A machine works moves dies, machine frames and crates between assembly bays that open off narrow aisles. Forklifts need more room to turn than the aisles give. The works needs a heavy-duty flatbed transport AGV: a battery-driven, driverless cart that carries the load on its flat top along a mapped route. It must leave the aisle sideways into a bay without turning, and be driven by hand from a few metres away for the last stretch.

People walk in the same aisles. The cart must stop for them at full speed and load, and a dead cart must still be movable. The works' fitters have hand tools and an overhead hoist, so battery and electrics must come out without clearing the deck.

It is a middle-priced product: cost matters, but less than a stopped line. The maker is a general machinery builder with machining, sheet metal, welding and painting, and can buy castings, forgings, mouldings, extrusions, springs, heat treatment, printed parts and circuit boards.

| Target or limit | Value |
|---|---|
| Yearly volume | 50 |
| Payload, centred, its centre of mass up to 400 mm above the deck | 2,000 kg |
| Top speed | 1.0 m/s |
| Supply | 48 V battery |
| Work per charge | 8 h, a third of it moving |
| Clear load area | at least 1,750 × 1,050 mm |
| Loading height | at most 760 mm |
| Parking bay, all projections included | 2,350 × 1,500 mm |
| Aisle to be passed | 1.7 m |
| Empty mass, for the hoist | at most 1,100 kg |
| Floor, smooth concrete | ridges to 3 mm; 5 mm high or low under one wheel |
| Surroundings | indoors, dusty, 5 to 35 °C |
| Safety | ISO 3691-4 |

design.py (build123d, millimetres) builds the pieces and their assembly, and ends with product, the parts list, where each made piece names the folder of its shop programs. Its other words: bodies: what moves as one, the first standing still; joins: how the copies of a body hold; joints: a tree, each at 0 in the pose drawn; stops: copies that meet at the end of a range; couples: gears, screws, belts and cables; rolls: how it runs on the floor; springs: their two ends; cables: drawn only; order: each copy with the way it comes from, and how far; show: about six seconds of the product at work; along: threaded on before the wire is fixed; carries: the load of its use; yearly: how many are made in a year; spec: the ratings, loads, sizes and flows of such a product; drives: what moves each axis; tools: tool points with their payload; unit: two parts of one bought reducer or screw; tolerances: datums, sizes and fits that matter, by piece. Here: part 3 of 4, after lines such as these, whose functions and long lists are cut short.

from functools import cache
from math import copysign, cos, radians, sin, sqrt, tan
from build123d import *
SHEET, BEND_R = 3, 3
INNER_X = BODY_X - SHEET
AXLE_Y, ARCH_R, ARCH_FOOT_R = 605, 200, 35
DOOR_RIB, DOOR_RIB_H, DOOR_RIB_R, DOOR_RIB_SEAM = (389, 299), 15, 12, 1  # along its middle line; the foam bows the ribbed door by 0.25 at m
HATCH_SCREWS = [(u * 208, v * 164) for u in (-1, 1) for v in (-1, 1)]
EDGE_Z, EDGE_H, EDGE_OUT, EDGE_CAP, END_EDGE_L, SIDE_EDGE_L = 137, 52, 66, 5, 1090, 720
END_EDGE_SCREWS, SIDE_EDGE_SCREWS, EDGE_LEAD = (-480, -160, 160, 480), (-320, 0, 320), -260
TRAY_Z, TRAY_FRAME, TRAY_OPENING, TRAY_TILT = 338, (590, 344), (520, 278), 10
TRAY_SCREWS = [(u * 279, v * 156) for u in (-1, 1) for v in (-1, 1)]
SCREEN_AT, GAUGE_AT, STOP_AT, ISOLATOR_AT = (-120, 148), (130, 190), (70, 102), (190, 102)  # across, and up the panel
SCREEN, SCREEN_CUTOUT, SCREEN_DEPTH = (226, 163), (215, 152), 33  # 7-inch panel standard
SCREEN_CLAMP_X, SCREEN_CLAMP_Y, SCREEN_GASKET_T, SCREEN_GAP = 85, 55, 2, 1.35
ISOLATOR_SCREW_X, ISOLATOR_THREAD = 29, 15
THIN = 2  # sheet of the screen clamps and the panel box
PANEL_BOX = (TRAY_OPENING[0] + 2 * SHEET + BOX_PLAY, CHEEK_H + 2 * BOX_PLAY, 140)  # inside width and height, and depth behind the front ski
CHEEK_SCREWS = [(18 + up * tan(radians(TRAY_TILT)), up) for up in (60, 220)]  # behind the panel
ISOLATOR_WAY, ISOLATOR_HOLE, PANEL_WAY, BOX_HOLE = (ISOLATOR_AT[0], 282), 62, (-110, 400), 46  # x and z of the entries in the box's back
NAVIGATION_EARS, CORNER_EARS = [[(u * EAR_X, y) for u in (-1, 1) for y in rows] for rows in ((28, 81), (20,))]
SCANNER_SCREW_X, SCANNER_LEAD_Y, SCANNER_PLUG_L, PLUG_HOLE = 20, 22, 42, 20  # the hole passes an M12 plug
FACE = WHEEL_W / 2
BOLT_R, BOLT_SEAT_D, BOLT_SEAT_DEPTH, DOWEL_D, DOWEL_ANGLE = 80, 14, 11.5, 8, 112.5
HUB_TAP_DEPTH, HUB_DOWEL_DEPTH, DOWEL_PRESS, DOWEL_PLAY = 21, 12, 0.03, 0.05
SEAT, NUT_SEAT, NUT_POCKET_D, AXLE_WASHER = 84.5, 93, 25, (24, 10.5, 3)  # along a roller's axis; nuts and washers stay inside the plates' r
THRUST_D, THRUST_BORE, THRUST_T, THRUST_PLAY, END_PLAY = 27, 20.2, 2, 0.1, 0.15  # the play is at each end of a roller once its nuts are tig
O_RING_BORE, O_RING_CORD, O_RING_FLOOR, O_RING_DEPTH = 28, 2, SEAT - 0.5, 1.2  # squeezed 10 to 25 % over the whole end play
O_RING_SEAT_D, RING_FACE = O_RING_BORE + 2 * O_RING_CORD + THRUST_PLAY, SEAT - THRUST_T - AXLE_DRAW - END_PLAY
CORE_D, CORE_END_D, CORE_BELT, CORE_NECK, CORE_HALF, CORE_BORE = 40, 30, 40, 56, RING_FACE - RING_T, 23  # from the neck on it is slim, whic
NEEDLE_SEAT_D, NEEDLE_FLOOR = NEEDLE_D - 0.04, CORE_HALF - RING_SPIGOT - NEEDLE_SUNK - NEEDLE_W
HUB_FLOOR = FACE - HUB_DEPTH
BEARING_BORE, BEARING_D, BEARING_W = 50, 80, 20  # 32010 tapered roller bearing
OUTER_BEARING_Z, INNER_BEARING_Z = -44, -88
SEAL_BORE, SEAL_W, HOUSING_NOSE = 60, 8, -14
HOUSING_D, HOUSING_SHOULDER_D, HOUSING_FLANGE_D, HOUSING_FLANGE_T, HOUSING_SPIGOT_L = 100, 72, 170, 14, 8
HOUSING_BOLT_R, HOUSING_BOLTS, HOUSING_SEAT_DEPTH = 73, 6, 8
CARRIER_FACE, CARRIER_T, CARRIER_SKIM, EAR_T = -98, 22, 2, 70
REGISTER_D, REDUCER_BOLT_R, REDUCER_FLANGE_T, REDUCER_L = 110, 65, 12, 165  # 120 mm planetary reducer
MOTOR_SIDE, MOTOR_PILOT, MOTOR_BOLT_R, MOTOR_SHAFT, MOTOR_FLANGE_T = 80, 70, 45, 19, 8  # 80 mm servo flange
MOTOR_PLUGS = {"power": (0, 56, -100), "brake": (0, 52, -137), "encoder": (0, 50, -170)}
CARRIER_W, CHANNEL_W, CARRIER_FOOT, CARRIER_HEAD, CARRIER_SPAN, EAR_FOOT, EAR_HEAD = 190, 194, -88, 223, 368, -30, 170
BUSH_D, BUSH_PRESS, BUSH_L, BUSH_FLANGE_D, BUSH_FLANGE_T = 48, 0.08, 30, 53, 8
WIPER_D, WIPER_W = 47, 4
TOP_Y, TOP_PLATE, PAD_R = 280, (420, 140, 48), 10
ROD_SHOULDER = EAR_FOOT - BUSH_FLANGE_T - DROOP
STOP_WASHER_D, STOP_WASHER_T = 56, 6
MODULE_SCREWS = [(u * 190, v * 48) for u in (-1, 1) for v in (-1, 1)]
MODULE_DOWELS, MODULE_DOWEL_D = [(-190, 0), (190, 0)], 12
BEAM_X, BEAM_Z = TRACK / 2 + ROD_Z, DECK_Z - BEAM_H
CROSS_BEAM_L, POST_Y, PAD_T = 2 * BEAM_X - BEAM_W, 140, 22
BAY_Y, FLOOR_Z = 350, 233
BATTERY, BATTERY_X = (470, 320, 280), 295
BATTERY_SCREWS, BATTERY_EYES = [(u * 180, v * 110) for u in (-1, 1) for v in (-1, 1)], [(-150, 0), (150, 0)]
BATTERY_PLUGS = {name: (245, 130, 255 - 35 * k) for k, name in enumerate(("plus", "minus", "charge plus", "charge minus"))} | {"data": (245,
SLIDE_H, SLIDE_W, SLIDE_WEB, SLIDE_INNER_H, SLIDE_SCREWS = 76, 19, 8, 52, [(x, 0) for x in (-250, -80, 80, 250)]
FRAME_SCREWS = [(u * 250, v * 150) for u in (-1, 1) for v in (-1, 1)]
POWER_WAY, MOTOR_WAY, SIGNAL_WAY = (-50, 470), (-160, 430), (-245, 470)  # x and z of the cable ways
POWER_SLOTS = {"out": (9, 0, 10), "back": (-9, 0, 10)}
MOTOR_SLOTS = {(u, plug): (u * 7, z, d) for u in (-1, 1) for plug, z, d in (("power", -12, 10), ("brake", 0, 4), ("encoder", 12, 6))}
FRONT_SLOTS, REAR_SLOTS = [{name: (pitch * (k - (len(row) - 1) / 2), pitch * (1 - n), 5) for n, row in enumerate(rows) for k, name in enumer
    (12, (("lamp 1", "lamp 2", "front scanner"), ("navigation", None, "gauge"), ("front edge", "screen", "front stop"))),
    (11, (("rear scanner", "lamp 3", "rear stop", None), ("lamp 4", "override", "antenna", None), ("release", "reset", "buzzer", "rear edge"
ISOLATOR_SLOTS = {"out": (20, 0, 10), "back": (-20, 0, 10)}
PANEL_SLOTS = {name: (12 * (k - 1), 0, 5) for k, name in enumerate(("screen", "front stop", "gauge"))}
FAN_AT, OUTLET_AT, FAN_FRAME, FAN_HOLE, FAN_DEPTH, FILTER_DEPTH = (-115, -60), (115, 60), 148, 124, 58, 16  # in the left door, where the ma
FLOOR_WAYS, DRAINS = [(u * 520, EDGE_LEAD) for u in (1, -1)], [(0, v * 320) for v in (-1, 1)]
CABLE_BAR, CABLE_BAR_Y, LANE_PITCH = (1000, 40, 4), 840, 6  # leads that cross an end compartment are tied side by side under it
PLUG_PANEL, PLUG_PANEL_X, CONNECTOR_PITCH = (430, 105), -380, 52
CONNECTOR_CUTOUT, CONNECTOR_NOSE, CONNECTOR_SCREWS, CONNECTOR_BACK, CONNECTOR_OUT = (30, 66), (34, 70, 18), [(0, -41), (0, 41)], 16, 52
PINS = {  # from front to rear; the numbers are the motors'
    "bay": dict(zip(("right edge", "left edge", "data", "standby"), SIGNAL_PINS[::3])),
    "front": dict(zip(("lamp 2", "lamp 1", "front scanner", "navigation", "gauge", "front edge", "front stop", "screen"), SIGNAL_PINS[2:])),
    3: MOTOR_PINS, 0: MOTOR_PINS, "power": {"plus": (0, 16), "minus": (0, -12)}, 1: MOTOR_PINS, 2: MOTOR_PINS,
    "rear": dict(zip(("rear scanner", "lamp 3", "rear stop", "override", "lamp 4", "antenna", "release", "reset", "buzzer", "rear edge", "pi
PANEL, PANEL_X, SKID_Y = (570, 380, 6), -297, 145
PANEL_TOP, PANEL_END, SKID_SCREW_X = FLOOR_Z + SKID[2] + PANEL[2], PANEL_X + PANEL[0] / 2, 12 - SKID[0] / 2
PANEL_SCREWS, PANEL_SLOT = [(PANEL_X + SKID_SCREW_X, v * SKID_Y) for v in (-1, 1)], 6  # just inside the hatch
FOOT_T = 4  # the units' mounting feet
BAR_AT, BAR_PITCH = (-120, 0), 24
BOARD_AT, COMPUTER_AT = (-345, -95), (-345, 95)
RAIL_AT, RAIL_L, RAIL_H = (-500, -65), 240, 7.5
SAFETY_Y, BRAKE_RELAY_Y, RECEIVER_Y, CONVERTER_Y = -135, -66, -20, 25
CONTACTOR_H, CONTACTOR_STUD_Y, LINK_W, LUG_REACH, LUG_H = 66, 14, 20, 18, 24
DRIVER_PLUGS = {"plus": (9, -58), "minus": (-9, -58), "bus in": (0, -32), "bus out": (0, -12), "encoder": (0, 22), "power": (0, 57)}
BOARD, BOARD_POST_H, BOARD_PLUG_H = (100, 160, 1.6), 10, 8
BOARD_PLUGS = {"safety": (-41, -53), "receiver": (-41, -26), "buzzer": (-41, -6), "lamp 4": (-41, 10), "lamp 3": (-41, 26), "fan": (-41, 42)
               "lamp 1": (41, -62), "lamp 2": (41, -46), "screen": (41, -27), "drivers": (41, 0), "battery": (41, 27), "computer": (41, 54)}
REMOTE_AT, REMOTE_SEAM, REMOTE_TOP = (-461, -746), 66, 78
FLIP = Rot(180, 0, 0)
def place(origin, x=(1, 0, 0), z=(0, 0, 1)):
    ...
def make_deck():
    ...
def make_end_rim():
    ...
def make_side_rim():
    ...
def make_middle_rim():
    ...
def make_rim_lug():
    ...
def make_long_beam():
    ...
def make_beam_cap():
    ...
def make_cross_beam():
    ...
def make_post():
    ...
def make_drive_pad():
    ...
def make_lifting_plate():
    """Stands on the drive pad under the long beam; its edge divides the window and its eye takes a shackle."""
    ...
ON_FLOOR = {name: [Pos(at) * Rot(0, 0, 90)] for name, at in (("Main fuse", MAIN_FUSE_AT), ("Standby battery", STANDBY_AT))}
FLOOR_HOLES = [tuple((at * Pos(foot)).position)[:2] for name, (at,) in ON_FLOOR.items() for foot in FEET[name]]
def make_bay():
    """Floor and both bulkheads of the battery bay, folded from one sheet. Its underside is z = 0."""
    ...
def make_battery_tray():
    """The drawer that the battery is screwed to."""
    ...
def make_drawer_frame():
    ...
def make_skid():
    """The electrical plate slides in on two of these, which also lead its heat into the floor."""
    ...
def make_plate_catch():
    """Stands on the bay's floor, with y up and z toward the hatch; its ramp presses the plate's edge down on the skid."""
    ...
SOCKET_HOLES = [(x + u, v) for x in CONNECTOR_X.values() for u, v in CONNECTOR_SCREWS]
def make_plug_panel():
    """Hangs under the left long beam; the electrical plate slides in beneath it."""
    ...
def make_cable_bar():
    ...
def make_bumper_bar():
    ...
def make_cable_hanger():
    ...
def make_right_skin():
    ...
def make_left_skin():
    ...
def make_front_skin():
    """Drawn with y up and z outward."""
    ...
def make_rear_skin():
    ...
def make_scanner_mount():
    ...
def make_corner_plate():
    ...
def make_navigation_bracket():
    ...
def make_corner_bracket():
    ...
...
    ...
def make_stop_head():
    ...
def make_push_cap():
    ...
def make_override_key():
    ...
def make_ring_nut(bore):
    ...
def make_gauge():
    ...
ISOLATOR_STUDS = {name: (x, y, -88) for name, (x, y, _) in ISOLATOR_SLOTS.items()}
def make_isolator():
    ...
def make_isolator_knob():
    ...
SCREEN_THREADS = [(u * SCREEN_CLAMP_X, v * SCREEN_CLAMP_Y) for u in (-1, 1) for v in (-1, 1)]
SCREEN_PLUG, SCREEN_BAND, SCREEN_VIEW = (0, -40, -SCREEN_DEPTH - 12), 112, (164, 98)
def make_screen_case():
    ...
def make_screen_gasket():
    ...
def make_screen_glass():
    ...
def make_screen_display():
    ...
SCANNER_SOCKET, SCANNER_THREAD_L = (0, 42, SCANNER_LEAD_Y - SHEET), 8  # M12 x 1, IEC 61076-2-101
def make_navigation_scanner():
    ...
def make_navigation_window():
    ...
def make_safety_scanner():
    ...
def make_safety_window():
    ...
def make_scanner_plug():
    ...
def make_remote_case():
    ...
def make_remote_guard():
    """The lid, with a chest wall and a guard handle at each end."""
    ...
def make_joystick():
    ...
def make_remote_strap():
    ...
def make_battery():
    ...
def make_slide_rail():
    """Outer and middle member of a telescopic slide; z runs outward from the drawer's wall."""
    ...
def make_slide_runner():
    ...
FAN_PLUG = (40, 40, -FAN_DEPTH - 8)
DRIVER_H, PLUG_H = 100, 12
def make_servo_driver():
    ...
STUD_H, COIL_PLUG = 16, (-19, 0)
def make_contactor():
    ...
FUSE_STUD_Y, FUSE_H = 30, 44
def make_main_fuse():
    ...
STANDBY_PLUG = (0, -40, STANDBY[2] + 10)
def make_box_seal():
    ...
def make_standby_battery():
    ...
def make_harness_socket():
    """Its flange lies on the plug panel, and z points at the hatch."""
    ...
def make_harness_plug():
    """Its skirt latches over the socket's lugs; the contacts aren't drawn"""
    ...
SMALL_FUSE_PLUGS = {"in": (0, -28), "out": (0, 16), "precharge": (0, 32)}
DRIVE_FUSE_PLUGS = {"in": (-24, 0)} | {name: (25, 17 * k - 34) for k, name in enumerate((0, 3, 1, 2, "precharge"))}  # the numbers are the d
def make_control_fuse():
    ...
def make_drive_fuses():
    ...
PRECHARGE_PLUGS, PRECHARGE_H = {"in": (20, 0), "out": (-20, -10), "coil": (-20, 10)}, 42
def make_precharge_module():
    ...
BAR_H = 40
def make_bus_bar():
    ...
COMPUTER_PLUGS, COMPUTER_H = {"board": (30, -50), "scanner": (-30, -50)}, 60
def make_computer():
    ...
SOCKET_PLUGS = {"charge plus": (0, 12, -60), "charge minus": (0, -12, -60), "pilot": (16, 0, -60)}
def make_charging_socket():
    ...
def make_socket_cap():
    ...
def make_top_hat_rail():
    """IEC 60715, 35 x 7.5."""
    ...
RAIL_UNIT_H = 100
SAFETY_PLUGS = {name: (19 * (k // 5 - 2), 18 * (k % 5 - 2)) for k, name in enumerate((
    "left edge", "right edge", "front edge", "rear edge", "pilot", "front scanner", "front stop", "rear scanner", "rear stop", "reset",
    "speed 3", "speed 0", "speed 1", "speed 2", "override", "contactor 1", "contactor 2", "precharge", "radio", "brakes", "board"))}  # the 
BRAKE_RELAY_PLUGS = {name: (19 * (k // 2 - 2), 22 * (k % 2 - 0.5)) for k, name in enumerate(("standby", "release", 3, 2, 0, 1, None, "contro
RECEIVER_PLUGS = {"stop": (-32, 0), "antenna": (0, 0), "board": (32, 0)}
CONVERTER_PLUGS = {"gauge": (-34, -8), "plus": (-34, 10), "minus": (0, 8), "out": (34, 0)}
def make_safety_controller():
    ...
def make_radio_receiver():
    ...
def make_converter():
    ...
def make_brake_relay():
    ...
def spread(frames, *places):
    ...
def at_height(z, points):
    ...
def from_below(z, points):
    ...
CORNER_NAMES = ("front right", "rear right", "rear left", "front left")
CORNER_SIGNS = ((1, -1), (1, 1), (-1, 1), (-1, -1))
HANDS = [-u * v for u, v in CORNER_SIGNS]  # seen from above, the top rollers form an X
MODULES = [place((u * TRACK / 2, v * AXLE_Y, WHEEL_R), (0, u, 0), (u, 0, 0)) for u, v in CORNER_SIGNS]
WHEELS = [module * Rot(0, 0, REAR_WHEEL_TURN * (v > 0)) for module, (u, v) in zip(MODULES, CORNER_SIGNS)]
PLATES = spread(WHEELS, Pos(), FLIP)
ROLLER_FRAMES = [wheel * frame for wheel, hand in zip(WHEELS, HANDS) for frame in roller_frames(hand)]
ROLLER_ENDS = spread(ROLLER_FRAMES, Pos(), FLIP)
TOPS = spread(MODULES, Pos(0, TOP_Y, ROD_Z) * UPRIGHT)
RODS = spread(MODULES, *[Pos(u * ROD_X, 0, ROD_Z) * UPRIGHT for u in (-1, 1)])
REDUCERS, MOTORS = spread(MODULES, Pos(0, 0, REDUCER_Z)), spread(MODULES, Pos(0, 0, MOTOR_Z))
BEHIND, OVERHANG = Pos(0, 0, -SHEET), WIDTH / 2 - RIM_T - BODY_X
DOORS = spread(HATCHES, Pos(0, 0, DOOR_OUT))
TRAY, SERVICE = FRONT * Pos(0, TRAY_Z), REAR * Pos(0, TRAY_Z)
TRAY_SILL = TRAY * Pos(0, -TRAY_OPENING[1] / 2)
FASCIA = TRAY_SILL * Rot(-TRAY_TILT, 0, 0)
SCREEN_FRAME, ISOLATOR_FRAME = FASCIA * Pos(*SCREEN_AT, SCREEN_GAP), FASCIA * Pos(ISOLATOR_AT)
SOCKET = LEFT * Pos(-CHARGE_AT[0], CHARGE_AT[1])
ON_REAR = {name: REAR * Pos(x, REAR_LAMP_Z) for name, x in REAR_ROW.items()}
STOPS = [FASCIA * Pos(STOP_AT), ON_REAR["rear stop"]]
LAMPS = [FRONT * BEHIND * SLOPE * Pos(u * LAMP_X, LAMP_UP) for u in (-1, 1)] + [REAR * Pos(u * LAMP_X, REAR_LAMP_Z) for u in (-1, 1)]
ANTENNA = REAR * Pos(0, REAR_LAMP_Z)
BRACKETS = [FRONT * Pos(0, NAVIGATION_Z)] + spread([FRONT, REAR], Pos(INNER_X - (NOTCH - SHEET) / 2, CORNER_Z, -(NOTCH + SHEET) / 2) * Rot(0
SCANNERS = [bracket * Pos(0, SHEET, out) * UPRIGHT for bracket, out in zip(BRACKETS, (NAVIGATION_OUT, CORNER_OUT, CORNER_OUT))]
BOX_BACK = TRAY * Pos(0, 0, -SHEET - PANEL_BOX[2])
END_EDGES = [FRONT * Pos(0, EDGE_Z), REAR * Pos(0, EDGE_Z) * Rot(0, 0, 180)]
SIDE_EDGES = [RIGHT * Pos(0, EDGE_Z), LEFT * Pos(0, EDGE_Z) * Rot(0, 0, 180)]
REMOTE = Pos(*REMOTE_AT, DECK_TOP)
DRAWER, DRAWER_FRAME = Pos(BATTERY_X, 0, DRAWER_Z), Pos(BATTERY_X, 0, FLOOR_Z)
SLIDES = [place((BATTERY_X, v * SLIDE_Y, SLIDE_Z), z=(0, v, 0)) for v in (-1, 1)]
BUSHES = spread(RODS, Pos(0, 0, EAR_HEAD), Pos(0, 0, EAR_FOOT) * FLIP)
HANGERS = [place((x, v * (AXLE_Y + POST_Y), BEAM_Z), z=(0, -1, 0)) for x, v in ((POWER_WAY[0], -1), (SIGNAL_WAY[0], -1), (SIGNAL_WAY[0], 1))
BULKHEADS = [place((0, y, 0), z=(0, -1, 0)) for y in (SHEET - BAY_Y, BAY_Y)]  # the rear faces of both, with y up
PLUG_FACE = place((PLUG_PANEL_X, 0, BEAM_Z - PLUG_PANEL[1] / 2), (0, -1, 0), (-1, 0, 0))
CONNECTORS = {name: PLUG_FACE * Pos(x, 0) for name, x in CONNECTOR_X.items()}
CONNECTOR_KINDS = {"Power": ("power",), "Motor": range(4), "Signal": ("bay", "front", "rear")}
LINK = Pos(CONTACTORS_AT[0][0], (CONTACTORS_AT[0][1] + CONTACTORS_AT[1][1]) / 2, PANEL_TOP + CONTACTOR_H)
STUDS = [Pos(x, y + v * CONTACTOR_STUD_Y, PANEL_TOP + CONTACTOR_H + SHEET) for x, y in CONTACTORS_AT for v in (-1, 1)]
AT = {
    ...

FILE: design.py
    "Door rib": spread(DOORS, Pos(0, 0, -DOOR_RIB_H)),
    "Hatch screw": spread(DOORS, *at_height(SHEET, HATCH_SCREWS)),
    "Clinch nut": spread([TRAY, SERVICE], *from_below(-SHEET, TRAY_SCREWS)),
    "Service cover": [SERVICE],
    "Cover screw": spread([SERVICE], *at_height(SHEET, TRAY_SCREWS)),
    "Box screw": [TRAY_SILL * place((u * (PANEL_BOX[0] / 2 + THIN), up, -back), (0, 1, 0), (u, 0, 0)) for u in (-1, 1) for back, up in CHEEK_SCREWS],
    "Box seal": spread([TRAY], *from_below(0, [(0, v * (PANEL_BOX[1] + THIN) / 2) for v in (-1, 1)])),
    "Tray frame": [TRAY],
    "Tray panel": [FASCIA * BEHIND],
    "Tray cheek": [TRAY_SILL * Pos(x, 0, 0) * Rot(0, 90, 0) for x in (-TRAY_OPENING[0] / 2 - SHEET, TRAY_OPENING[0] / 2)],
    "Tray screw": spread([TRAY], *at_height(SHEET, TRAY_SCREWS)),
    "Screen case": [SCREEN_FRAME],
    "Screen gasket": [SCREEN_FRAME * Pos(0, 0, -SCREEN_GASKET_T)],
    "Screen glass": [SCREEN_FRAME],
    "Screen display": [SCREEN_FRAME],
    "Screen clamp": [SCREEN_FRAME * Pos(u * SCREEN_CLAMP_X, 0, -SCREEN_DEPTH - THIN) for u in (-1, 1)],
    "Screen screw": spread([SCREEN_FRAME], *from_below(-SCREEN_DEPTH - THIN, SCREEN_THREADS)),
    "Gauge": [FASCIA * Pos(GAUGE_AT)],
    "Gauge nut": [FASCIA * Pos(GAUGE_AT) * BEHIND * FLIP],
    "Charging socket": [SOCKET],
    "Socket cap": [SOCKET],
    "Socket nut": [SOCKET * BEHIND * FLIP],
    "Stop switch": STOPS,
    "Stop head": STOPS,
    "Buzzer": [ON_REAR["buzzer"]],
    "Push switch": [ON_REAR["reset"], ON_REAR["release"]],
    "Reset cap": [ON_REAR["reset"]],
    "Release cap": [ON_REAR["release"]],
    "Key switch": [ON_REAR["override"]],
    "Override key": [ON_REAR["override"]],
    "Button nut": spread([STOPS[0], *ON_REAR.values()], BEHIND * FLIP),
    "Isolator": [ISOLATOR_FRAME],
    "Isolator knob": [ISOLATOR_FRAME],
    "Isolator screw": [ISOLATOR_FRAME * Pos(u * ISOLATOR_SCREW_X, 0) for u in (-1, 1)],
    "Lamp base": LAMPS,
    "Lamp lens": LAMPS,
    "Antenna": [ANTENNA],
    "Stem nut": spread([*LAMPS, ANTENNA], BEHIND * FLIP),
    "Navigation bracket": BRACKETS[:1],
    "Corner bracket": BRACKETS[1:],
    "Bracket screw": spread(BRACKETS[:1], *at_height(SHEET, NAVIGATION_EARS)) + spread(BRACKETS[1:], *at_height(SHEET, CORNER_EARS)),
    "Navigation scanner": SCANNERS[:1],
    "Navigation window": SCANNERS[:1],
    "Safety scanner": SCANNERS[1:],
    "Safety window": SCANNERS[1:],
    "Scanner screw": spread(SCANNERS, *from_below(-SHEET, [(-SCANNER_SCREW_X, 0), (SCANNER_SCREW_X, 0)])),
    "Scanner plug": spread(SCANNERS, place(SCANNER_SOCKET, z=(0, 1, 0))),
    "End edge": END_EDGES,
    "End edge rail": END_EDGES,
    "End edge cap": spread(END_EDGES, *[Rot(0, 0, turn) * Pos(END_EDGE_L / 2 - EDGE_CAP, 0) for turn in (0, 180)]),
    "Side edge": SIDE_EDGES,
    "Side edge rail": SIDE_EDGES,
    "Side edge cap": spread(SIDE_EDGES, *[Rot(0, 0, turn) * Pos(SIDE_EDGE_L / 2 - EDGE_CAP, 0) for turn in (0, 180)]),
    "End edge screw": spread(END_EDGES, *from_below(-SHEET, [(x, 0) for x in END_EDGE_SCREWS])),
    "Side edge screw": spread(SIDE_EDGES, *from_below(-SHEET, [(x, 0) for x in SIDE_EDGE_SCREWS])),
    "Remote case": [REMOTE],
    "Remote guard": [REMOTE],
    "Joystick": [REMOTE * Pos(-16, v * 80, REMOTE_TOP) for v in (-1, 1)],
    "Remote stop": [REMOTE * Pos(-28, 20, REMOTE_TOP - 9)],
    "Remote strap": [REMOTE],
    "Hub": WHEELS,
    "Right hand plate": [at for k, at in enumerate(PLATES) if HANDS[k // 2] > 0],
    "Left hand plate": [at for k, at in enumerate(PLATES) if HANDS[k // 2] < 0],
    "Plate screw": spread(PLATES, *at_height(FACE - BOLT_SEAT_DEPTH, PLATE_BOLTS)),
    "Plate dowel": spread(PLATES, *at_height(PLATE_BACK - HUB_DOWEL_DEPTH, PLATE_DOWELS)),
    "Hub cap": spread(WHEELS, Pos(0, 0, HUB_FLOOR)),
    "Hub screw": spread(WHEELS, *at_height(HUB_FLOOR + SHEET, SHAFT_BOLTS)),
    "Roller core": ROLLER_FRAMES,
    "Roller tread": ROLLER_FRAMES,
    "Roller axle": ROLLER_FRAMES,
    "Needle bearing": spread(ROLLER_ENDS, Pos(0, 0, NEEDLE_FLOOR)),
    "Thrust bearing": spread(ROLLER_ENDS, Pos(0, 0, SEAT - THRUST_T)),
    "Thrust ring": spread(ROLLER_ENDS, Pos(0, 0, CORE_HALF)),
    "Roller seal": spread(ROLLER_ENDS, Pos(0, 0, (RING_FACE + O_RING_FLOOR) / 2)),
    "Axle washer": spread(ROLLER_ENDS, Pos(0, 0, NUT_SEAT)),
    "Axle nut": spread(ROLLER_ENDS, Pos(0, 0, NUT_SEAT + AXLE_WASHER[2]) * Rot(0, 0, 30)),
    "Wheel shaft": WHEELS,
    "Bearing cone": spread(WHEELS, Pos(0, 0, OUTER_BEARING_Z), Pos(0, 0, INNER_BEARING_Z + BEARING_W) * FLIP),
    "Bearing cup": spread(MODULES, Pos(0, 0, OUTER_BEARING_Z), Pos(0, 0, INNER_BEARING_Z + BEARING_W) * FLIP),
    "Shaft seal": spread(MODULES, Pos(0, 0, HOUSING_NOSE - SEAL_W)),
    "Locknut": spread(WHEELS, Pos(0, 0, INNER_BEARING_Z) * FLIP),
    "Key": WHEELS,
    "Bearing housing": MODULES,
    "Housing screw": spread(MODULES, *at_height(CARRIER_FACE + HOUSING_FLANGE_T - HOUSING_SEAT_DEPTH, HOUSING_HOLES)),
    "Carrier": MODULES,
    "Guide bush": BUSHES,

    "Rod wiper": spread(BUSHES, Pos(0, 0, BUSH_FLANGE_T - WIPER_W)),
    "Grease nipple": spread(MODULES, *GREASE_POINTS),
    "Reducer case": REDUCERS,
    "Reducer output": WHEELS,
    "Reducer input": REDUCERS,
    "Reducer screw": spread(REDUCERS, *from_below(-REDUCER_FLANGE_T, REDUCER_HOLES)),
    "Motor stator": MOTORS,
    "Motor rotor": MOTORS,
    "Motor key": MOTORS,
    "Motor brake": MOTORS,
    "Motor encoder": MOTORS,
    "Motor screw": spread(MOTORS, *from_below(-MOTOR_FLANGE_T, MOTOR_HOLES)),
    "Top plate": TOPS,
    "Buffer": spread(TOPS, *from_below(0, BUFFERS_IN_PLATE)),
    "Guide rod": spread(RODS, Pos(0, 0, ROD_SHOULDER)),
    "Spring": spread(RODS, Pos(0, 0, EAR_HEAD)),
    "Stop washer": spread(RODS, Pos(0, 0, ROD_SHOULDER) * FLIP),
    "Stop nut": spread(RODS, Pos(0, 0, ROD_SHOULDER - STOP_WASHER_T) * FLIP),
    "Module screw": spread(TOPS, *from_below(0, MODULE_SCREWS)),
    "Module dowel": spread(TOPS, *at_height(TOP_PLATE[2] - 14, MODULE_DOWELS)),
    "Drawer frame": [DRAWER_FRAME],
    "Frame nut": spread([DRAWER_FRAME], *at_height(SHEET, FRAME_SCREWS)),
    "Floor screw": spread([DRAWER_FRAME], *from_below(-SHEET, FRAME_SCREWS)),
    "Slide rail": SLIDES,
    "Slide runner": SLIDES,
    "Slide screw": spread(SLIDES, *from_below(-SHEET, SLIDE_SCREWS)) + spread(SLIDES, *at_height(SLIDE_W + SHEET, SLIDE_SCREWS)),
    "Battery tray": [DRAWER],
    "Battery": [DRAWER * Pos(0, 0, SHEET)],
    "Battery screw": spread([DRAWER], *from_below(0, BATTERY_SCREWS)),
    "Electrical plate": [Pos(0, 0, PANEL_TOP - PANEL[2])],
    "Panel screw": at_height(PANEL_TOP, PANEL_SCREWS),
    **{name: spread([Pos(0, 0, PANEL_TOP)], *places) for name, places in ON_PANEL.items()},
    **{name: spread([Pos(0, 0, FLOOR_Z)], *places) for name, places in ON_FLOOR.items()},
    "Foot screw": at_height(FLOOR_Z + FOOT_T, FLOOR_HOLES),
    **{f"{kind} {half}": [CONNECTORS[name] for name in names] for kind, names in CONNECTOR_KINDS.items() for half in ("socket", "plug")},
    "Socket screw": spread([PLUG_FACE], *at_height(FOOT_T, SOCKET_HOLES)),
    "Unit screw": at_height(PANEL_TOP + FOOT_T, [hole for name, holes in UNIT_SCREWS.items() if name != "Top hat rail" for hole in holes]),
    "Rail screw": at_height(PANEL_TOP + 1, UNIT_SCREWS["Top hat rail"]),
    "Safety controller": [Pos(RAIL_AT[0], SAFETY_Y, PANEL_TOP)],
    "Radio receiver": [Pos(RAIL_AT[0], RECEIVER_Y, PANEL_TOP)],
    "Converter": [Pos(RAIL_AT[0], CONVERTER_Y, PANEL_TOP)],
    "Brake relay": [Pos(RAIL_AT[0], BRAKE_RELAY_Y, PANEL_TOP)],
    "Contactor link": [LINK],
    "Cable lug": [LINK * Rot(0, 0, turn) * Pos(LINK_PITCH / 2 + 2 * CONTACTOR_STUD_Y, 0) for turn in (-90, 90)],
    "Stud nut": STUDS,
    "Board post": at_height(PANEL_TOP, BOARD_POSTS),
    "Controller board": [Pos(*BOARD_AT, PANEL_TOP + BOARD_POST_H)],
    "Board screw": at_height(PANEL_TOP + BOARD_POST_H + BOARD[2], BOARD_POSTS),
    "Grommet": spread(HANGERS, Pos(0, SIGNAL_WAY[1] - BEAM_Z)),
    "Power entry": [BULKHEADS[0] * Pos(POWER_WAY)],
    "Motor entry": spread(BULKHEADS, Pos(MOTOR_WAY)),
    "Front entry": [BULKHEADS[0] * Pos(SIGNAL_WAY)],
    "Rear entry": [BULKHEADS[1] * Pos(SIGNAL_WAY)],
    "Isolator entry": [BOX_BACK * Pos(ISOLATOR_WAY[0], ISOLATOR_WAY[1] - TRAY_Z)],
    "Panel entry": [BOX_BACK * Pos(PANEL_WAY[0], PANEL_WAY[1] - TRAY_Z)],
    "Filter fan": [DOORS[1] * Pos(*FAN_AT, SHEET)],
    "Outlet filter": [DOORS[1] * Pos(*OUTLET_AT, SHEET)],
    "Gland": from_below(FLOOR_Z - SHEET, FLOOR_WAYS),
    "Gland nut": at_height(FLOOR_Z, FLOOR_WAYS),
}

# ================================================================ harness
def spot(name, point, k=0):
    return (AT[name][k] * Pos(point)).position


def cable(d, colour, *corners, ends_on="chassis"):
    """Straight runs with round bends; the last run rides on the body that the cable ends on."""
    points = [Vector(corner) for corner in corners]
    runs = [b - a for a, b in zip(points, points[1:])]
    through = [(points[0], runs[0])]
    for k, (corner, before, after) in enumerate(zip(points[1:], runs, runs[1:])):
        room = min(before.length * (0.95 if k == 0 else 0.49), after.length * (0.95 if k == len(runs) - 2 else 0.49))
        back = min(4.5 * d * tan(radians(before.get_angle(after) / 2)), room)
        through += [(corner - before.normalized() * back, before), (corner + after.normalized() * back, after)]
    through.append((points[-1], runs[-1]))
    bodies = ["chassis"] * (len(through) - 2) + [ends_on] * 2
    return {"d": d, "finish": f"{colour} rubber", "through": [[body, list(at), list(way.normalized())] for body, (at, way) in zip(bodies, through)]}


def rise(start, z):
    return [start, (start.X, start.Y, z)]


def hop(d, colour, start, end, z):
    """From one upright terminal over to another, at the height z."""
    return cable(d, colour, *rise(start, z), *reversed(rise(end, z)))


def pin(connector, lead, z=-CONNECTOR_BACK):
    """Where a lead of the fixed harness ends, in its socket's back; at z = CONNECTOR_OUT, where the plate's lead enters the plug."""
    return (CONNECTORS[connector] * Pos(*PINS[connector][lead], z)).position


def to_plug(d, colour, start, connector, lead, low, turn):
    """From a terminal on the plate, at the height low under the plug panel, and up at x = turn into its plug."""
    end = pin(connector, lead, CONNECTOR_OUT)
    under = [(turn, end.Y, low)] * (start.X > PLUG_PANEL_X - CONNECTOR_OUT)
    return cable(d, colour, *rise(start, low), *under, (turn, end.Y, end.Z), end)


def way_out(connector, lead, way, slot, end):
    """From a socket across the bay, and through its slot in a bulkhead's entry as far as y = end."""
    start, x, z = pin(connector, lead), way[0] + slot[0], way[1] + slot[1]
    return [start, (x, start.Y, start.Z), (x, copysign(BAY_Y - 40, end), z), (x, end, z)]


def signal_way(lead, end):
    return way_out("front", lead, SIGNAL_WAY, FRONT_SLOTS[lead], end) if end < 0 else way_out("rear", lead, SIGNAL_WAY, REAR_SLOTS[lead], end)


def lead_in(name, point, back, k=0, direction=(0, 0, -1)):
    """The last straight run into a unit's socket."""
    return [spot(name, Vector(point) + Vector(direction) * back, k), spot(name, point, k)]


def board(plug):
    return spot("Controller board", (*BOARD_PLUGS[plug], BOARD[2] + BOARD_PLUG_H))


def driver(k, plug):
    return spot("Servo driver", (*DRIVER_PLUGS[plug], DRIVER_H + PLUG_H), k)


def minus(stud):
    return spot("Bus bar", (0, (stud - 3.5) * BAR_PITCH, BAR_H))


def terminals(name, plugs, height=RAIL_UNIT_H):
    return {plug: spot(name, (*at, height)) for plug, at in plugs.items()}


SAFETY, BRAKE_RELAY = terminals("Safety controller", SAFETY_PLUGS), terminals("Brake relay", BRAKE_RELAY_PLUGS)
RECEIVER, CONVERTER = terminals("Radio receiver", RECEIVER_PLUGS), terminals("Converter", CONVERTER_PLUGS)
CONTROL_FUSE, DRIVE_FUSES = terminals("Control fuse", SMALL_FUSE_PLUGS, FUSE_H), terminals("Drive fuses", DRIVE_FUSE_PLUGS, FUSE_H)
PRECHARGE, COMPUTER = terminals("Precharge module", PRECHARGE_PLUGS, PRECHARGE_H), terminals("Computer", COMPUTER_PLUGS, COMPUTER_H)
FUSE_IN, FUSE_OUT = [spot("Main fuse", (0, v * FUSE_STUD_Y, FUSE_H)) for v in (1, -1)]
SWITCHED, FEED = [spot("Cable lug", (LUG_REACH, 0, LUG_H), k) for k in range(2)]
COILS = [spot("Contactor", (*COIL_PLUG, CONTACTOR_H + 8), k) for k in range(2)]
PACK = {plug: spot("Battery", at) for plug, at in BATTERY_PLUGS.items()}
BOX_Y, LOOP_Z, LOOP_Y = BOX_BACK.position.Y, 200, -785  # the control tray's leads hang in service loops behind its box


def along_battery(plug, side):
    """From a plug at the hatch round to the battery's flank at y = side."""
    start, turn = PACK[plug], INNER_X - DOOR_RIB_H - 5
    return [start, (turn, start.Y, start.Z), (turn, side, start.Z)]


def to_socket(colour, plug):
    """Along the rear bulkhead, under the cable ways."""
    end = spot("Charging socket", SOCKET_PLUGS[plug])
    return cable(10, colour, *along_battery(plug, end.Y), (BATTERY_X, end.Y, PACK[plug].Z), (0, end.Y, end.Z), end)


def service_loop(run, way, slot, inside):
    """From the end of the run down in a U, and up to the panel box's entry; the tray draws out 350 on it, and is clear of the skin at 150."""
    (x0, y, _), x, z = run[-1], way[0] + slot[0], way[1] + slot[1]
    return [*run, (x0, y, LOOP_Z), (x, y, LOOP_Z), (x, y, z), (x, BOX_Y - inside, z)]


def to_isolator(run, lead):
    stud = spot("Isolator", ISOLATOR_STUDS[lead])
    return cable(10, "red", *service_loop(run, ISOLATOR_WAY, ISOLATOR_SLOTS[lead], 26), stud)


def to_panel(colour, lead, layer, end):
    return cable(5, colour, *service_loop(signal_way(lead, LOOP_Y - 8 * layer), PANEL_WAY, PANEL_SLOTS[lead], 26), *end)


def under_bar(lead, v, lane, x):
    """Out through the front (v = -1) or rear way, up to the cable bar, and along it in its lane as far as x."""
    y, z = v * (CABLE_BAR_Y + LANE_PITCH * (lane - 2.5)), BEAM_Z - CABLE_BAR[2] - 5 / 2
    run = signal_way(lead, y)
    return [*run, (run[-1][0], y, z), (x, y, z)]


def to_skin(colour, lead, lane, name, k=0, depth=-45):
    """To a unit in the upper row of an end skin, whose lead leaves it along z at depth."""
    end = lead_in(name, (0, 0, depth), 20, k, (0, 0, copysign(1, depth)))
    v = copysign(1, end[0].Y)
    run = under_bar(lead, v, lane, end[0].X)
    return cable(5, colour, *run, (end[0].X, v * (CABLE_BAR_Y + 55), run[-1][2]), *end)


def to_corner(lead, lane, k):
    """Along the cable bar past the drive module, and down in the corner of the body."""
    end = lead_in("Scanner plug", (0, 0, SCANNER_PLUG_L), 45, k, (0, 0, 1))
    return cable(5, "yellow", *under_bar(lead, copysign(1, end[0].Y), lane, end[0].X), (end[0].X, end[0].Y, SIGNAL_WAY[1]), *end)


def to_end_edge(lead, k):
    end = spot("End edge rail", (EDGE_LEAD, 0, -10), k)
    run = signal_way(lead, copysign(AXLE_Y + POST_Y + 26, end.Y))
    return cable(5, "black", *run, (end.X, run[-1][1], EDGE_Z), end)


def to_motor(k, plug, colour):
    """The free bow between bulkhead and motor follows the suspension."""
    (u, v), end = CORNER_SIGNS[k], spot("Motor stator", MOTOR_PLUGS[plug], k)
    slot = MOTOR_SLOTS[u, plug]
    run = way_out(k, plug, MOTOR_WAY, slot, v * (BAY_Y + 60))
    return cable(slot[2], colour, *run, (end.X, v * (AXLE_Y - 110), run[-1][2]), (end.X, end.Y, run[-1][2] - 60), end, ends_on=f"{CORNER_NAMES[k]} carrier")


def from_socket(connector, lead, x):
    start = pin(connector, lead)
    return [start, (x, start.Y, start.Z)]


def to_side_edge(k, run, z):
    x, y = FLOOR_WAYS[k]
    return cable(5, "black", *run, (x, y, z), (x, y, EDGE_Z), spot("Side edge rail", (EDGE_LEAD, 0, -10), k))


# 48 V rail: battery, 51.2 V, 150 A (300 A for 10 s) > 150 A fuse > isolator > power plug > input stud of the control fuse > contactors 1 and 2 in series > drive fuses > drivers
#   > minus bar > power plug > battery. It is 25 mm2 as far as the fuses' studs and the bar. The battery's own fuse and protection guard its lead to the main fuse.
#   Each driver (25 A, 50 A at peak torque) has a 40 A slow fuse and 6 mm2; the precharge module's 1.5 mm2 lead has a 5 A fuse.
# Control supply: 10 A control fuse > 1.5 mm2 > converter, gauge and precharge module, which bridges the contactors at start.
# Charging: socket > 25 mm2 > the battery's charge port, 100 A, which its protection switches on only under a charger's voltage. A plug in the socket opens
#   the two pilot contacts, and the safety controller then holds the stop. Charging ends at 95 %, so that the battery can always take the motors' braking current, 90 A for 0.6 s.
# 24 V rail: converter, 10 A > controller board, 6 A, with an 8 A inlet fuse and a fuse for each branch: drivers and brakes 4 A, safety 2 A, computer 2 A,
#   screen and receiver 1 A, lamps 1 A, fan 1 A.
# Standby rail: a 24 V 1.3 Ah battery with its own 4 A fuse, kept charged through the brake relay; it feeds nothing but the brakes' release, 2 A for 20 minutes.
# Each motor: a power cable (U, V, W, earth) from its own driver, a brake cable from the brake relay, and an encoder cable, which branches in the motor's plug
#   to the driver and, as "speed", to the safety controller.
# Driver bus: CAN, 24 V, two torque-off lines and the quick-stop line, from the board through the brake relay, which takes the brakes' 24 V from it, and on through the four drivers;
#   terminated on the board and in the last driver.
# Board: screen (RS-485), computer, radio receiver, safety controller and battery management (CAN), four lamps and the buzzer (switched outputs), fan. It reads the safety controller's
#   warning, quick-stop and torque-off lines, and can't drive them. The navigation scanner goes to the computer.
# Fields: from the four encoders the safety controller works out speed and direction, and switches both scanners' fields through their leads. In the direction of travel the protective field
#   reaches 0.8 m from the skin at 1 m/s, 0.3 m at 0.3 m/s, and 0.2 m at the docking speed of 0.1 m/s; on the other sides 0.15 m, so that a 1.6 m aisle is passed. Spinning has a round field.
#   Something in the warning field, 2 m at full speed, slows the cart to 0.3 m/s. From rest the cart may set off in any direction whose field is clear.
# Stop circuit: two stop buttons, four safety edges, two protective fields, the radio stop and the charging pilot > safety controller > quick-stop line. The motors brake at 1.6 m/s2
#   (190 N m, 34 A each): with 0.15 s to react, the laden cart stops from 1 m/s in 0.46 m. At rest the brakes fall and the torque goes off; all but a field also open both contactors.
#   If the speed lags the ramp by 0.1 s, all of that happens at once, and the brakes stop the cart: in 0.67 m all told, at the 80 % of their torque that is proved at each start,
#   when each motor in turn pulls 3.2 N m against its shut brake. The mirror contacts of contactors and brake relay report back in their leads, and a welded one bars the reset.
# Reset: the blue button gives the safety controller's own 24 V to its reset input, which acts when the button is let go. A field that has cleared needs none.
# Override: while the key is held turned, fields and a pressed edge are passed over, and the remote drives at 0.1 m/s at most, never toward that edge. The stop buttons stay live.
# Release: while the white button is held, the brake relay changes all four brakes over to the standby battery and opens its feedback contact, which keeps the drives off.
#   The cart can then be pushed or towed, with the isolator off, the battery flat or any other fuse blown.
# Every lead between the electrical plate and the vehicle ends in one of eight coded plugs at the left hatch; with these and the fan's plug pulled, the plate slides out with its own wiring.
# The remote is wireless. The harness is tied to hangers, cable bars and beams, and the split entries are laid round it; the ties, and the lugs on bar, fuses and isolator, aren't drawn
BESIDE = Vector(5, 0, 0)  # where two lugs share a stud
PLATE_WIRING = [  # from unit to unit, at its height
    (10, "red", CONTROL_FUSE["in"] + BESIDE, SWITCHED, 388),
    (10, "red", FEED, DRIVE_FUSES["in"], 420),
    (6, "red", DRIVE_FUSES[0], driver(0, "plus"), 380),
    (6, "red", DRIVE_FUSES[1], driver(1, "plus"), 386),
    (6, "red", DRIVE_FUSES[2], driver(2, "plus"), 380),
    (6, "red", DRIVE_FUSES[3], driver(3, "plus"), 420),
    (6, "black", minus(2), driver(0, "minus"), 380),
    (6, "black", minus(5), driver(1, "minus"), 406),
    (6, "black", minus(6), driver(2, "minus"), 392),
    (6, "black", minus(1), driver(3, "minus"), 380),
    (3, "red", CONTROL_FUSE["precharge"], PRECHARGE["in"], 380),
    (3, "red", PRECHARGE["out"], DRIVE_FUSES["precharge"], 364),
    (3, "red", CONTROL_FUSE["out"], CONVERTER["plus"], 360),
    (3, "black", minus(4), CONVERTER["minus"], 360),
    (6, "grey", CONVERTER["out"], board("supply"), 368),
    (7, "violet", board("drivers"), BRAKE_RELAY["bus in"], 372),
    (7, "violet", BRAKE_RELAY["bus out"], driver(3, "bus in"), 388),
    (7, "violet", driver(3, "bus out"), driver(0, "bus out"), 384),
    (7, "violet", driver(0, "bus in"), driver(1, "bus in"), 414),
    (7, "violet", driver(1, "bus out"), driver(2, "bus out"), 384),
    (5, "violet", board("computer"), COMPUTER["board"], 326),
    (5, "violet", board("receiver"), RECEIVER["board"], 366),
    (6, "grey", board("safety"), SAFETY["board"], 368),
    (3, "yellow", RECEIVER["stop"], SAFETY["radio"], 390),
    (4, "yellow", SAFETY["brakes"], BRAKE_RELAY["control"], 362),
    (5, "yellow", SAFETY["contactor 1"], COILS[0], 400),
    (5, "yellow", SAFETY["contactor 2"], COILS[1], 402),
    (3, "yellow", SAFETY["precharge"], PRECHARGE["coil"], 436),
]
PLUG_WIRING = [  # from a unit to its plug, with its height and the x at which it turns
    (10, "red", CONTROL_FUSE["in"] - BESIDE, "power", "plus", 495, -480),
    (10, "black", minus(3), "power", "minus", 405, -465),
    (10, "orange", driver(0, "power"), 0, "power", 410, -475),
    (10, "orange", driver(1, "power"), 1, "power", 410, -465),
    (10, "orange", driver(2, "power"), 2, "power", 415, -465),
    (10, "orange", driver(3, "power"), 3, "power", 410, -465),
    (6, "green", driver(0, "encoder"), 0, "encoder", 430, -535),
    (6, "green", driver(1, "encoder"), 1, "encoder", 400, -550),
    (6, "green", driver(2, "encoder"), 2, "encoder", 420, -525),
    (6, "green", driver(3, "encoder"), 3, "encoder", 395, -550),
    (5, "green", SAFETY["speed 0"], 0, "speed", 435, -455),
    (5, "green", SAFETY["speed 1"], 1, "speed", 435, -465),
    (5, "green", SAFETY["speed 2"], 2, "speed", 430, -455),
    (5, "green", SAFETY["speed 3"], 3, "speed", 385, -450),
    (4, "black", BRAKE_RELAY[0], 0, "brake", 380, -455),
    (4, "black", BRAKE_RELAY[1], 1, "brake", 375, -460),
    (4, "black", BRAKE_RELAY[2], 2, "brake", 430, -455),
    (4, "black", BRAKE_RELAY[3], 3, "brake", 445, -450),
    (5, "black", SAFETY["right edge"], "bay", "right edge", 375, -460),
    (5, "black", SAFETY["left edge"], "bay", "left edge", 385, -465),
    (5, "violet", board("battery"), "bay", "data", 420, -450),
    (5, "red", BRAKE_RELAY["standby"], "bay", "standby", 360, -570),
    (5, "grey", board("lamp 1"), "front", "lamp 1", 375, -565),
    (5, "grey", board("lamp 2"), "front", "lamp 2", 390, -505),
    (5, "grey", board("screen"), "front", "screen", 340, -460),
    (5, "grey", CONVERTER["gauge"], "front", "gauge", 360, -450),
    (5, "green", COMPUTER["scanner"], "front", "navigation", 385, -550),
    (5, "yellow", SAFETY["front scanner"], "front", "front scanner", 405, -455),
    (5, "yellow", SAFETY["front stop"], "front", "front stop", 380, -465),
    (5, "black", SAFETY["front edge"], "front", "front edge", 410, -475),
    (5, "grey", board("lamp 3"), "rear", "lamp 3", 375, -465),
    (5, "grey", board("lamp 4"), "rear", "lamp 4", 330, -505),
    (5, "grey", board("buzzer"), "rear", "buzzer", 340, -465),
    (5, "black", RECEIVER["antenna"], "rear", "antenna", 375, -450),
    (5, "yellow", SAFETY["rear scanner"], "rear", "rear scanner", 410, -475),
    (5, "yellow", SAFETY["rear stop"], "rear", "rear stop", 390, -450),
    (5, "black", SAFETY["rear edge"], "rear", "rear edge", 425, -465),
    (5, "yellow", SAFETY["pilot"], "rear", "pilot", 385, -455),
    (5, "blue", SAFETY["reset"], "rear", "reset", 365, -460),
    (5, "yellow", SAFETY["override"], "rear", "override", 430, -460),
    (5, "white", BRAKE_RELAY["release"], "rear", "release", 420, -480),
]
OUT_X, ON_THE_FLOOR = POWER_WAY[0] + POWER_SLOTS["out"][0], FLOOR_Z + 5 / 2
FAN_LEAD, PILOT_LEAD = lead_in("Filter fan", FAN_PLUG, 20), lead_in("Charging socket", SOCKET_PLUGS["pilot"], 70)
CABLES = [
    *[hop(*lead) for lead in PLATE_WIRING],
    *[to_plug(*lead) for lead in PLUG_WIRING],
    cable(4, "grey", *rise(board("fan"), 372), (-570, -44, 372), (-570, -44, 275), (-570, 10, 275), (-570, 10, 420), (FAN_LEAD[0].X, FAN_LEAD[0].Y, 420), *FAN_LEAD),  # with slack to take the door off
    cable(10, "red", *along_battery("plus", 268), (BATTERY_X, 268, PACK["plus"].Z), (60, 268, 400), (FUSE_IN.X + 90, 268, 400), *reversed(rise(FUSE_IN, 400))),
    cable(10, "black", *along_battery("minus", 215), (15, 215, PACK["minus"].Z), *reversed(from_socket("power", "minus", 15))),
    to_isolator([*rise(FUSE_OUT, 370), (OUT_X, FUSE_OUT.Y, 370), (OUT_X, FUSE_OUT.Y, POWER_WAY[1]), (OUT_X, LOOP_Y - 10, POWER_WAY[1])], "out"),
    to_isolator(way_out("power", "plus", POWER_WAY, POWER_SLOTS["back"], LOOP_Y - 25), "back"),
    to_socket("red", "charge plus"),
    to_socket("black", "charge minus"),
    cable(5, "yellow", *from_socket("rear", "pilot", -325), (-325, 215, PILOT_LEAD[0].Z), *PILOT_LEAD),
    cable(5, "violet", *along_battery("data", -215), (100, -215, PACK["data"].Z), (20, -215, 390), (-310, -215, 390), *reversed(from_socket("bay", "data", -310))),
    cable(5, "red", *from_socket("bay", "standby", -335), (-335, -235, 400), *reversed(rise(spot("Standby battery", STANDBY_PLUG), 400))),
    to_side_edge(0, [*from_socket("bay", "right edge", -290), (-290, EDGE_LEAD, 440), (-290, EDGE_LEAD, ON_THE_FLOOR), (420, EDGE_LEAD, ON_THE_FLOOR), (460, EDGE_LEAD, 300)], 300),
    to_side_edge(1, [*from_socket("bay", "left edge", -325), (-325, EDGE_LEAD, 500)], 500),
    *[to_motor(k, plug, colour) for k in range(4) for plug, colour in (("power", "orange"), ("brake", "black"), ("encoder", "green"))],
    to_panel("grey", "screen", 1, lead_in("Screen case", SCREEN_PLUG, 40)),
    to_panel("yellow", "front stop", 0, lead_in("Stop switch", (0, 0, -45), 40)),
    to_panel("grey", "gauge", 2, lead_in("Gauge", (0, 0, -45), 30)),
    to_end_edge("front edge", 0),
    to_end_edge("rear edge", 1),
    to_corner("front scanner", 1, 1),
    to_corner("rear scanner", 3, 2),
    to_skin("green", "navigation", 3, "Scanner plug", 0, SCANNER_PLUG_L),
    *[to_skin("grey", f"lamp {k + 1}", lane, "Lamp base", k, -18) for k, lane in enumerate((0, 2, 0, 4))],
    to_skin("yellow", "override", 1, "Key switch"),
    to_skin("blue", "reset", 2, "Push switch", 0),
    to_skin("yellow", "rear stop", 3, "Stop switch", 1),
    to_skin("black", "antenna", 4, "Antenna", 0, -18),
    to_skin("grey", "buzzer", 5, "Buzzer"),
    to_skin("white", "release", 5, "Push switch", 1),
]

if __name__ == "__main__":
    assembly = Compound(children=[
        *[at * make_deck() for at in AT["Deck"]],  # Deck
        *[at * make_end_rim() for at in AT["End rim"]],  # End rim
        *[at * make_side_rim() for at in AT["Side rim"]],  # Side rim
        *[at * make_middle_rim() for at in AT["Middle rim"]],  # Middle rim
        *[at * make_rim_lug() for at in AT["Rim lug"]],  # Rim lug
        *[at * make_long_beam() for at in AT["Long beam"]],  # Long beam
        *[at * make_beam_cap() for at in AT["Beam cap"]],  # Beam cap
        *[at * make_cross_beam() for at in AT["Cross beam"]],  # Cross beam
        *[at * make_post() for at in AT["Post"]],  # Post
        *[at * make_drive_pad() for at in AT["Drive pad"]],  # Drive pad
        *[at * make_lifting_plate() for at in AT["Lifting plate"]],  # Lifting plate
        *[at * make_bay() for at in AT["Bay"]],  # Bay
        *[at * make_skid() for at in AT["Skid"]],  # Skid
        *[at * make_plate_catch() for at in AT["Plate catch"]],  # Plate catch
        *[at * make_plug_panel() for at in AT["Plug panel"]],  # Plug panel
        *[at * make_cable_bar() for at in AT["Cable bar"]],  # Cable bar
        *[at * make_bumper_bar() for at in AT["Bumper bar"]],  # Bumper bar
        *[at * make_cable_hanger() for at in AT["Cable hanger"]],  # Cable hanger
        *[at * make_right_skin() for at in AT["Right skin"]],  # Right skin
        *[at * make_left_skin() for at in AT["Left skin"]],  # Left skin
        *[at * make_front_skin() for at in AT["Front skin"]],  # Front skin
        *[at * make_rear_skin() for at in AT["Rear skin"]],  # Rear skin
        *[at * make_scanner_mount() for at in AT["Scanner mount"]],  # Scanner mount
        *[at * make_corner_plate() for at in AT["Corner plate"]],  # Corner plate
        *[at * make_panel_box() for at in AT["Panel box"]],  # Panel box
        *[at * make_box_side() for at in AT["Box side"]],  # Box side
        *[at * make_box_seal() for at in AT["Box seal"]],  # Box seal
        *[at * make_button_screw(5, 8) for at in AT["Box screw"]],  # Box screw
        *[at * make_service_cover() for at in AT["Service cover"]],  # Service cover
        *[at * make_cap_screw(6, 12) for at in AT["Cover screw"]],  # Cover screw
        *[at * make_hatch_frame() for at in AT["Hatch frame"]],  # Hatch frame
        *[at * make_hatch_seat() for at in AT["Hatch seat"]],  # Hatch seat
        *[at * make_hatch_gasket() for at in AT["Hatch gasket"]],  # Hatch gasket
        *[at * make_gasket_stop() for at in AT["Gasket stop"]],  # Gasket stop
        *[at * make_hatch_door() for at in AT["Hatch door"]],  # Hatch door
        *[at * make_vent_door() for at in AT["Vent door"]],  # Vent door
        *[at * make_door_rib() for at in AT["Door rib"]],  # Door rib
        *[at * make_button_screw(6, 16) for at in AT["Hatch screw"]],  # Hatch screw
        *[at * make_clinch_nut() for at in AT["Clinch nut"]],  # Clinch nut
        *[at * make_tray_frame() for at in AT["Tray frame"]],  # Tray frame
        *[at * make_tray_panel() for at in AT["Tray panel"]],  # Tray panel
        *[at * make_tray_cheek() for at in AT["Tray cheek"]],  # Tray cheek
        *[at * make_cap_screw(6, 12) for at in AT["Tray screw"]],  # Tray screw
        *[at * make_screen_case() for at in AT["Screen case"]],  # Screen case
        *[at * make_screen_gasket() for at in AT["Screen gasket"]],  # Screen gasket
        *[at * make_screen_glass() for at in AT["Screen glass"]],  # Screen glass
        *[at * make_screen_display() for at in AT["Screen display"]],  # Screen display
        *[at * make_screen_clamp() for at in AT["Screen clamp"]],  # Screen clamp
        *[at * make_cap_screw(4, 10) for at in AT["Screen screw"]],  # Screen screw
        *[at * make_gauge() for at in AT["Gauge"]],  # Gauge
        *[at * make_ring_nut(52) for at in AT["Gauge nut"]],  # Gauge nut
        *[at * make_stop_switch() for at in AT["Stop switch"]],  # Stop switch
        *[at * make_stop_head() for at in AT["Stop head"]],  # Stop head
        *[at * make_buzzer() for at in AT["Buzzer"]],  # Buzzer
        *[at * make_stop_switch() for at in AT["Push switch"]],  # Push switch
        *[at * make_push_cap() for at in AT["Reset cap"]],  # Reset cap
        *[at * make_push_cap() for at in AT["Release cap"]],  # Release cap
        *[at * make_stop_switch() for at in AT["Key switch"]],  # Key switch
        *[at * make_override_key() for at in AT["Override key"]],  # Override key
        *[at * make_ring_nut(22) for at in AT["Button nut"]],  # Button nut
        *[at * make_isolator() for at in AT["Isolator"]],  # Isolator
        *[at * make_isolator_knob() for at in AT["Isolator knob"]],  # Isolator knob
        *[at * make_button_screw(5, 16) for at in AT["Isolator screw"]],  # Isolator screw
        *[at * make_lamp_base() for at in AT["Lamp base"]],  # Lamp base
        *[at * make_lamp_lens() for at in AT["Lamp lens"]],  # Lamp lens
        *[at * make_antenna() for at in AT["Antenna"]],  # Antenna
        *[at * make_nut(16, 24, 8) for at in AT["Stem nut"]],  # Stem nut
        *[at * make_navigation_bracket() for at in AT["Navigation bracket"]],  # Navigation bracket
        *[at * make_corner_bracket() for at in AT["Corner bracket"]],  # Corner bracket
        *[at * make_button_screw(5, 8) for at in AT["Bracket screw"]],  # Bracket screw
        *[at * make_navigation_scanner() for at in AT["Navigation scanner"]],  # Navigation scanner

        *[at * make_navigation_window() for at in AT["Navigation window"]],  # Navigation window
        *[at * make_safety_scanner() for at in AT["Safety scanner"]],  # Safety scanner
        *[at * make_safety_window() for at in AT["Safety window"]],  # Safety window
        *[at * make_cap_screw(4, 10) for at in AT["Scanner screw"]],  # Scanner screw
        *[at * make_scanner_plug() for at in AT["Scanner plug"]],  # Scanner plug
        *[at * make_edge_rubber(END_EDGE_L) for at in AT["End edge"]],  # End edge
        *[at * make_edge_rail(END_EDGE_L, END_EDGE_SCREWS) for at in AT["End edge rail"]],  # End edge rail
        *[at * make_edge_cap() for at in AT["End edge cap"]],  # End edge cap
        *[at * make_edge_rubber(SIDE_EDGE_L) for at in AT["Side edge"]],  # Side edge
        *[at * make_edge_rail(SIDE_EDGE_L, SIDE_EDGE_SCREWS) for at in AT["Side edge rail"]],  # Side edge rail
        *[at * make_edge_cap() for at in AT["Side edge cap"]],  # Side edge cap
        *[at * make_cap_screw(5, 12) for at in AT["End edge screw"]],  # End edge screw
        *[at * make_cap_screw(5, 12) for at in AT["Side edge screw"]],  # Side edge screw
        *[at * make_remote_case() for at in AT["Remote case"]],  # Remote case
        *[at * make_remote_guard() for at in AT["Remote guard"]],  # Remote guard
        *[at * make_joystick() for at in AT["Joystick"]],  # Joystick
        *[at * make_stop_head() for at in AT["Remote stop"]],  # Remote stop
        *[at * make_remote_strap() for at in AT["Remote strap"]],  # Remote strap
        *[at * make_hub() for at in AT["Hub"]],  # Hub
        *[at * make_right_hand_plate() for at in AT["Right hand plate"]],  # Right hand plate
        *[at * make_left_hand_plate() for at in AT["Left hand plate"]],  # Left hand plate
        *[at * make_cap_screw(8, 35) for at in AT["Plate screw"]],  # Plate screw
        *[at * make_dowel(DOWEL_D, 24) for at in AT["Plate dowel"]],  # Plate dowel
        *[at * make_hub_cap() for at in AT["Hub cap"]],  # Hub cap
        *[at * make_cap_screw(10, 40) for at in AT["Hub screw"]],  # Hub screw
        *[at * make_roller_core() for at in AT["Roller core"]],  # Roller core
        *[at * make_roller_tread() for at in AT["Roller tread"]],  # Roller tread
        *[at * make_roller_axle() for at in AT["Roller axle"]],  # Roller axle
        *[at * make_needle_bearing() for at in AT["Needle bearing"]],  # Needle bearing
        *[at * make_thrust_bearing() for at in AT["Thrust bearing"]],  # Thrust bearing
        *[at * make_thrust_ring() for at in AT["Thrust ring"]],  # Thrust ring
        *[at * make_roller_seal() for at in AT["Roller seal"]],  # Roller seal
        *[at * make_axle_washer() for at in AT["Axle washer"]],  # Axle washer
        *[at * make_nut(10, 16, 8.4, 3) for at in AT["Axle nut"]],  # Axle nut
        *[at * make_wheel_shaft() for at in AT["Wheel shaft"]],  # Wheel shaft
        *[at * make_bearing_cone() for at in AT["Bearing cone"]],  # Bearing cone
        *[at * make_bearing_cup() for at in AT["Bearing cup"]],  # Bearing cup
        *[at * make_shaft_seal() for at in AT["Shaft seal"]],  # Shaft seal
        *[at * make_locknut() for at in AT["Locknut"]],  # Locknut
        *[at * make_key() for at in AT["Key"]],  # Key
        *[at * make_bearing_housing() for at in AT["Bearing housing"]],  # Bearing housing
        *[at * make_cap_screw(8, 20) for at in AT["Housing screw"]],  # Housing screw
        *[at * make_carrier() for at in AT["Carrier"]],  # Carrier
        *[at * make_guide_bush() for at in AT["Guide bush"]],  # Guide bush
        *[at * make_rod_wiper() for at in AT["Rod wiper"]],  # Rod wiper
        *[at * make_grease_nipple() for at in AT["Grease nipple"]],  # Grease nipple
        *[at * make_reducer_case() for at in AT["Reducer case"]],  # Reducer case
        *[at * make_reducer_output() for at in AT["Reducer output"]],  # Reducer output
        *[at * make_reducer_input() for at in AT["Reducer input"]],  # Reducer input
        *[at * make_cap_screw(8, 25) for at in AT["Reducer screw"]],  # Reducer screw
        *[at * make_motor_stator() for at in AT["Motor stator"]],  # Motor stator
        *[at * make_motor_rotor() for at in AT["Motor rotor"]],  # Motor rotor
        *[at * make_motor_key() for at in AT["Motor key"]],  # Motor key
        *[at * make_motor_brake() for at in AT["Motor brake"]],  # Motor brake
        *[at * make_motor_encoder() for at in AT["Motor encoder"]],  # Motor encoder
        *[at * make_cap_screw(6, 20) for at in AT["Motor screw"]],  # Motor screw
        *[at * make_top_plate() for at in AT["Top plate"]],  # Top plate
        *[at * make_buffer() for at in AT["Buffer"]],  # Buffer
        *[at * make_guide_rod() for at in AT["Guide rod"]],  # Guide rod
        *[at * make_spring() for at in AT["Spring"]],  # Spring
        *[at * make_stop_washer() for at in AT["Stop washer"]],  # Stop washer
        *[at * make_nut(20, 30, 18, 6) for at in AT["Stop nut"]],  # Stop nut
        *[at * make_cap_screw(16, 70) for at in AT["Module screw"]],  # Module screw
        *[at * make_dowel(MODULE_DOWEL_D, 32) for at in AT["Module dowel"]],  # Module dowel
        *[at * make_drawer_frame() for at in AT["Drawer frame"]],  # Drawer frame
        *[at * make_clinch_nut() for at in AT["Frame nut"]],  # Frame nut
        *[at * make_cap_screw(6, 12) for at in AT["Floor screw"]],  # Floor screw
        *[at * make_slide_rail() for at in AT["Slide rail"]],  # Slide rail
        *[at * make_slide_runner() for at in AT["Slide runner"]],  # Slide runner
        *[at * make_button_screw(6, 10) for at in AT["Slide screw"]],  # Slide screw
        *[at * make_battery_tray() for at in AT["Battery tray"]],  # Battery tray
        *[at * make_battery() for at in AT["Battery"]],  # Battery
        *[at * make_cap_screw(8, 16) for at in AT["Battery screw"]],  # Battery screw
        *[at * make_electrical_plate() for at in AT["Electrical plate"]],  # Electrical plate
        *[at * make_cap_screw(6, 12) for at in AT["Panel screw"]],  # Panel screw
        *[at * make_main_fuse() for at in AT["Main fuse"]],  # Main fuse
        *[at * make_standby_battery() for at in AT["Standby battery"]],  # Standby battery
        *[at * make_cap_screw(4, 8) for at in AT["Foot screw"]],  # Foot screw
        *[at * make_harness_socket() for at in AT["Power socket"]],  # Power socket
        *[at * make_harness_plug() for at in AT["Power plug"]],  # Power plug
        *[at * make_harness_socket() for at in AT["Motor socket"]],  # Motor socket
        *[at * make_harness_plug() for at in AT["Motor plug"]],  # Motor plug
        *[at * make_harness_socket() for at in AT["Signal socket"]],  # Signal socket
        *[at * make_harness_plug() for at in AT["Signal plug"]],  # Signal plug
        *[at * make_cap_screw(4, 8) for at in AT["Socket screw"]],  # Socket screw
        *[at * make_control_fuse() for at in AT["Control fuse"]],  # Control fuse
        *[at * make_drive_fuses() for at in AT["Drive fuses"]],  # Drive fuses
        *[at * make_precharge_module() for at in AT["Precharge module"]],  # Precharge module
        *[at * make_contactor() for at in AT["Contactor"]],  # Contactor
        *[at * make_bus_bar() for at in AT["Bus bar"]],  # Bus bar
        *[at * make_servo_driver() for at in AT["Servo driver"]],  # Servo driver
        *[at * make_computer() for at in AT["Computer"]],  # Computer
        *[at * make_charging_socket() for at in AT["Charging socket"]],  # Charging socket
        *[at * make_socket_cap() for at in AT["Socket cap"]],  # Socket cap
        *[at * make_ring_nut(52) for at in AT["Socket nut"]],  # Socket nut
        *[at * make_top_hat_rail() for at in AT["Top hat rail"]],  # Top hat rail
        *[at * make_cap_screw(4, 10) for at in AT["Unit screw"]],  # Unit screw
        *[at * make_cap_screw(4, 8) for at in AT["Rail screw"]],  # Rail screw
        *[at * make_safety_controller() for at in AT["Safety controller"]],  # Safety controller
        *[at * make_radio_receiver() for at in AT["Radio receiver"]],  # Radio receiver
        *[at * make_converter() for at in AT["Converter"]],  # Converter
        *[at * make_brake_relay() for at in AT["Brake relay"]],  # Brake relay
        *[at * make_contactor_link() for at in AT["Contactor link"]],  # Contactor link
        *[at * make_cable_lug(13) for at in AT["Cable lug"]],  # Cable lug
        *[at * make_nut(8, 13, 6.8) for at in AT["Stud nut"]],  # Stud nut
        *[at * make_board_post() for at in AT["Board post"]],  # Board post
        *[at * make_controller_board() for at in AT["Controller board"]],  # Controller board
        *[at * make_cap_screw(3, 6) for at in AT["Board screw"]],  # Board screw
        *[at * make_grommet() for at in AT["Grommet"]],  # Grommet
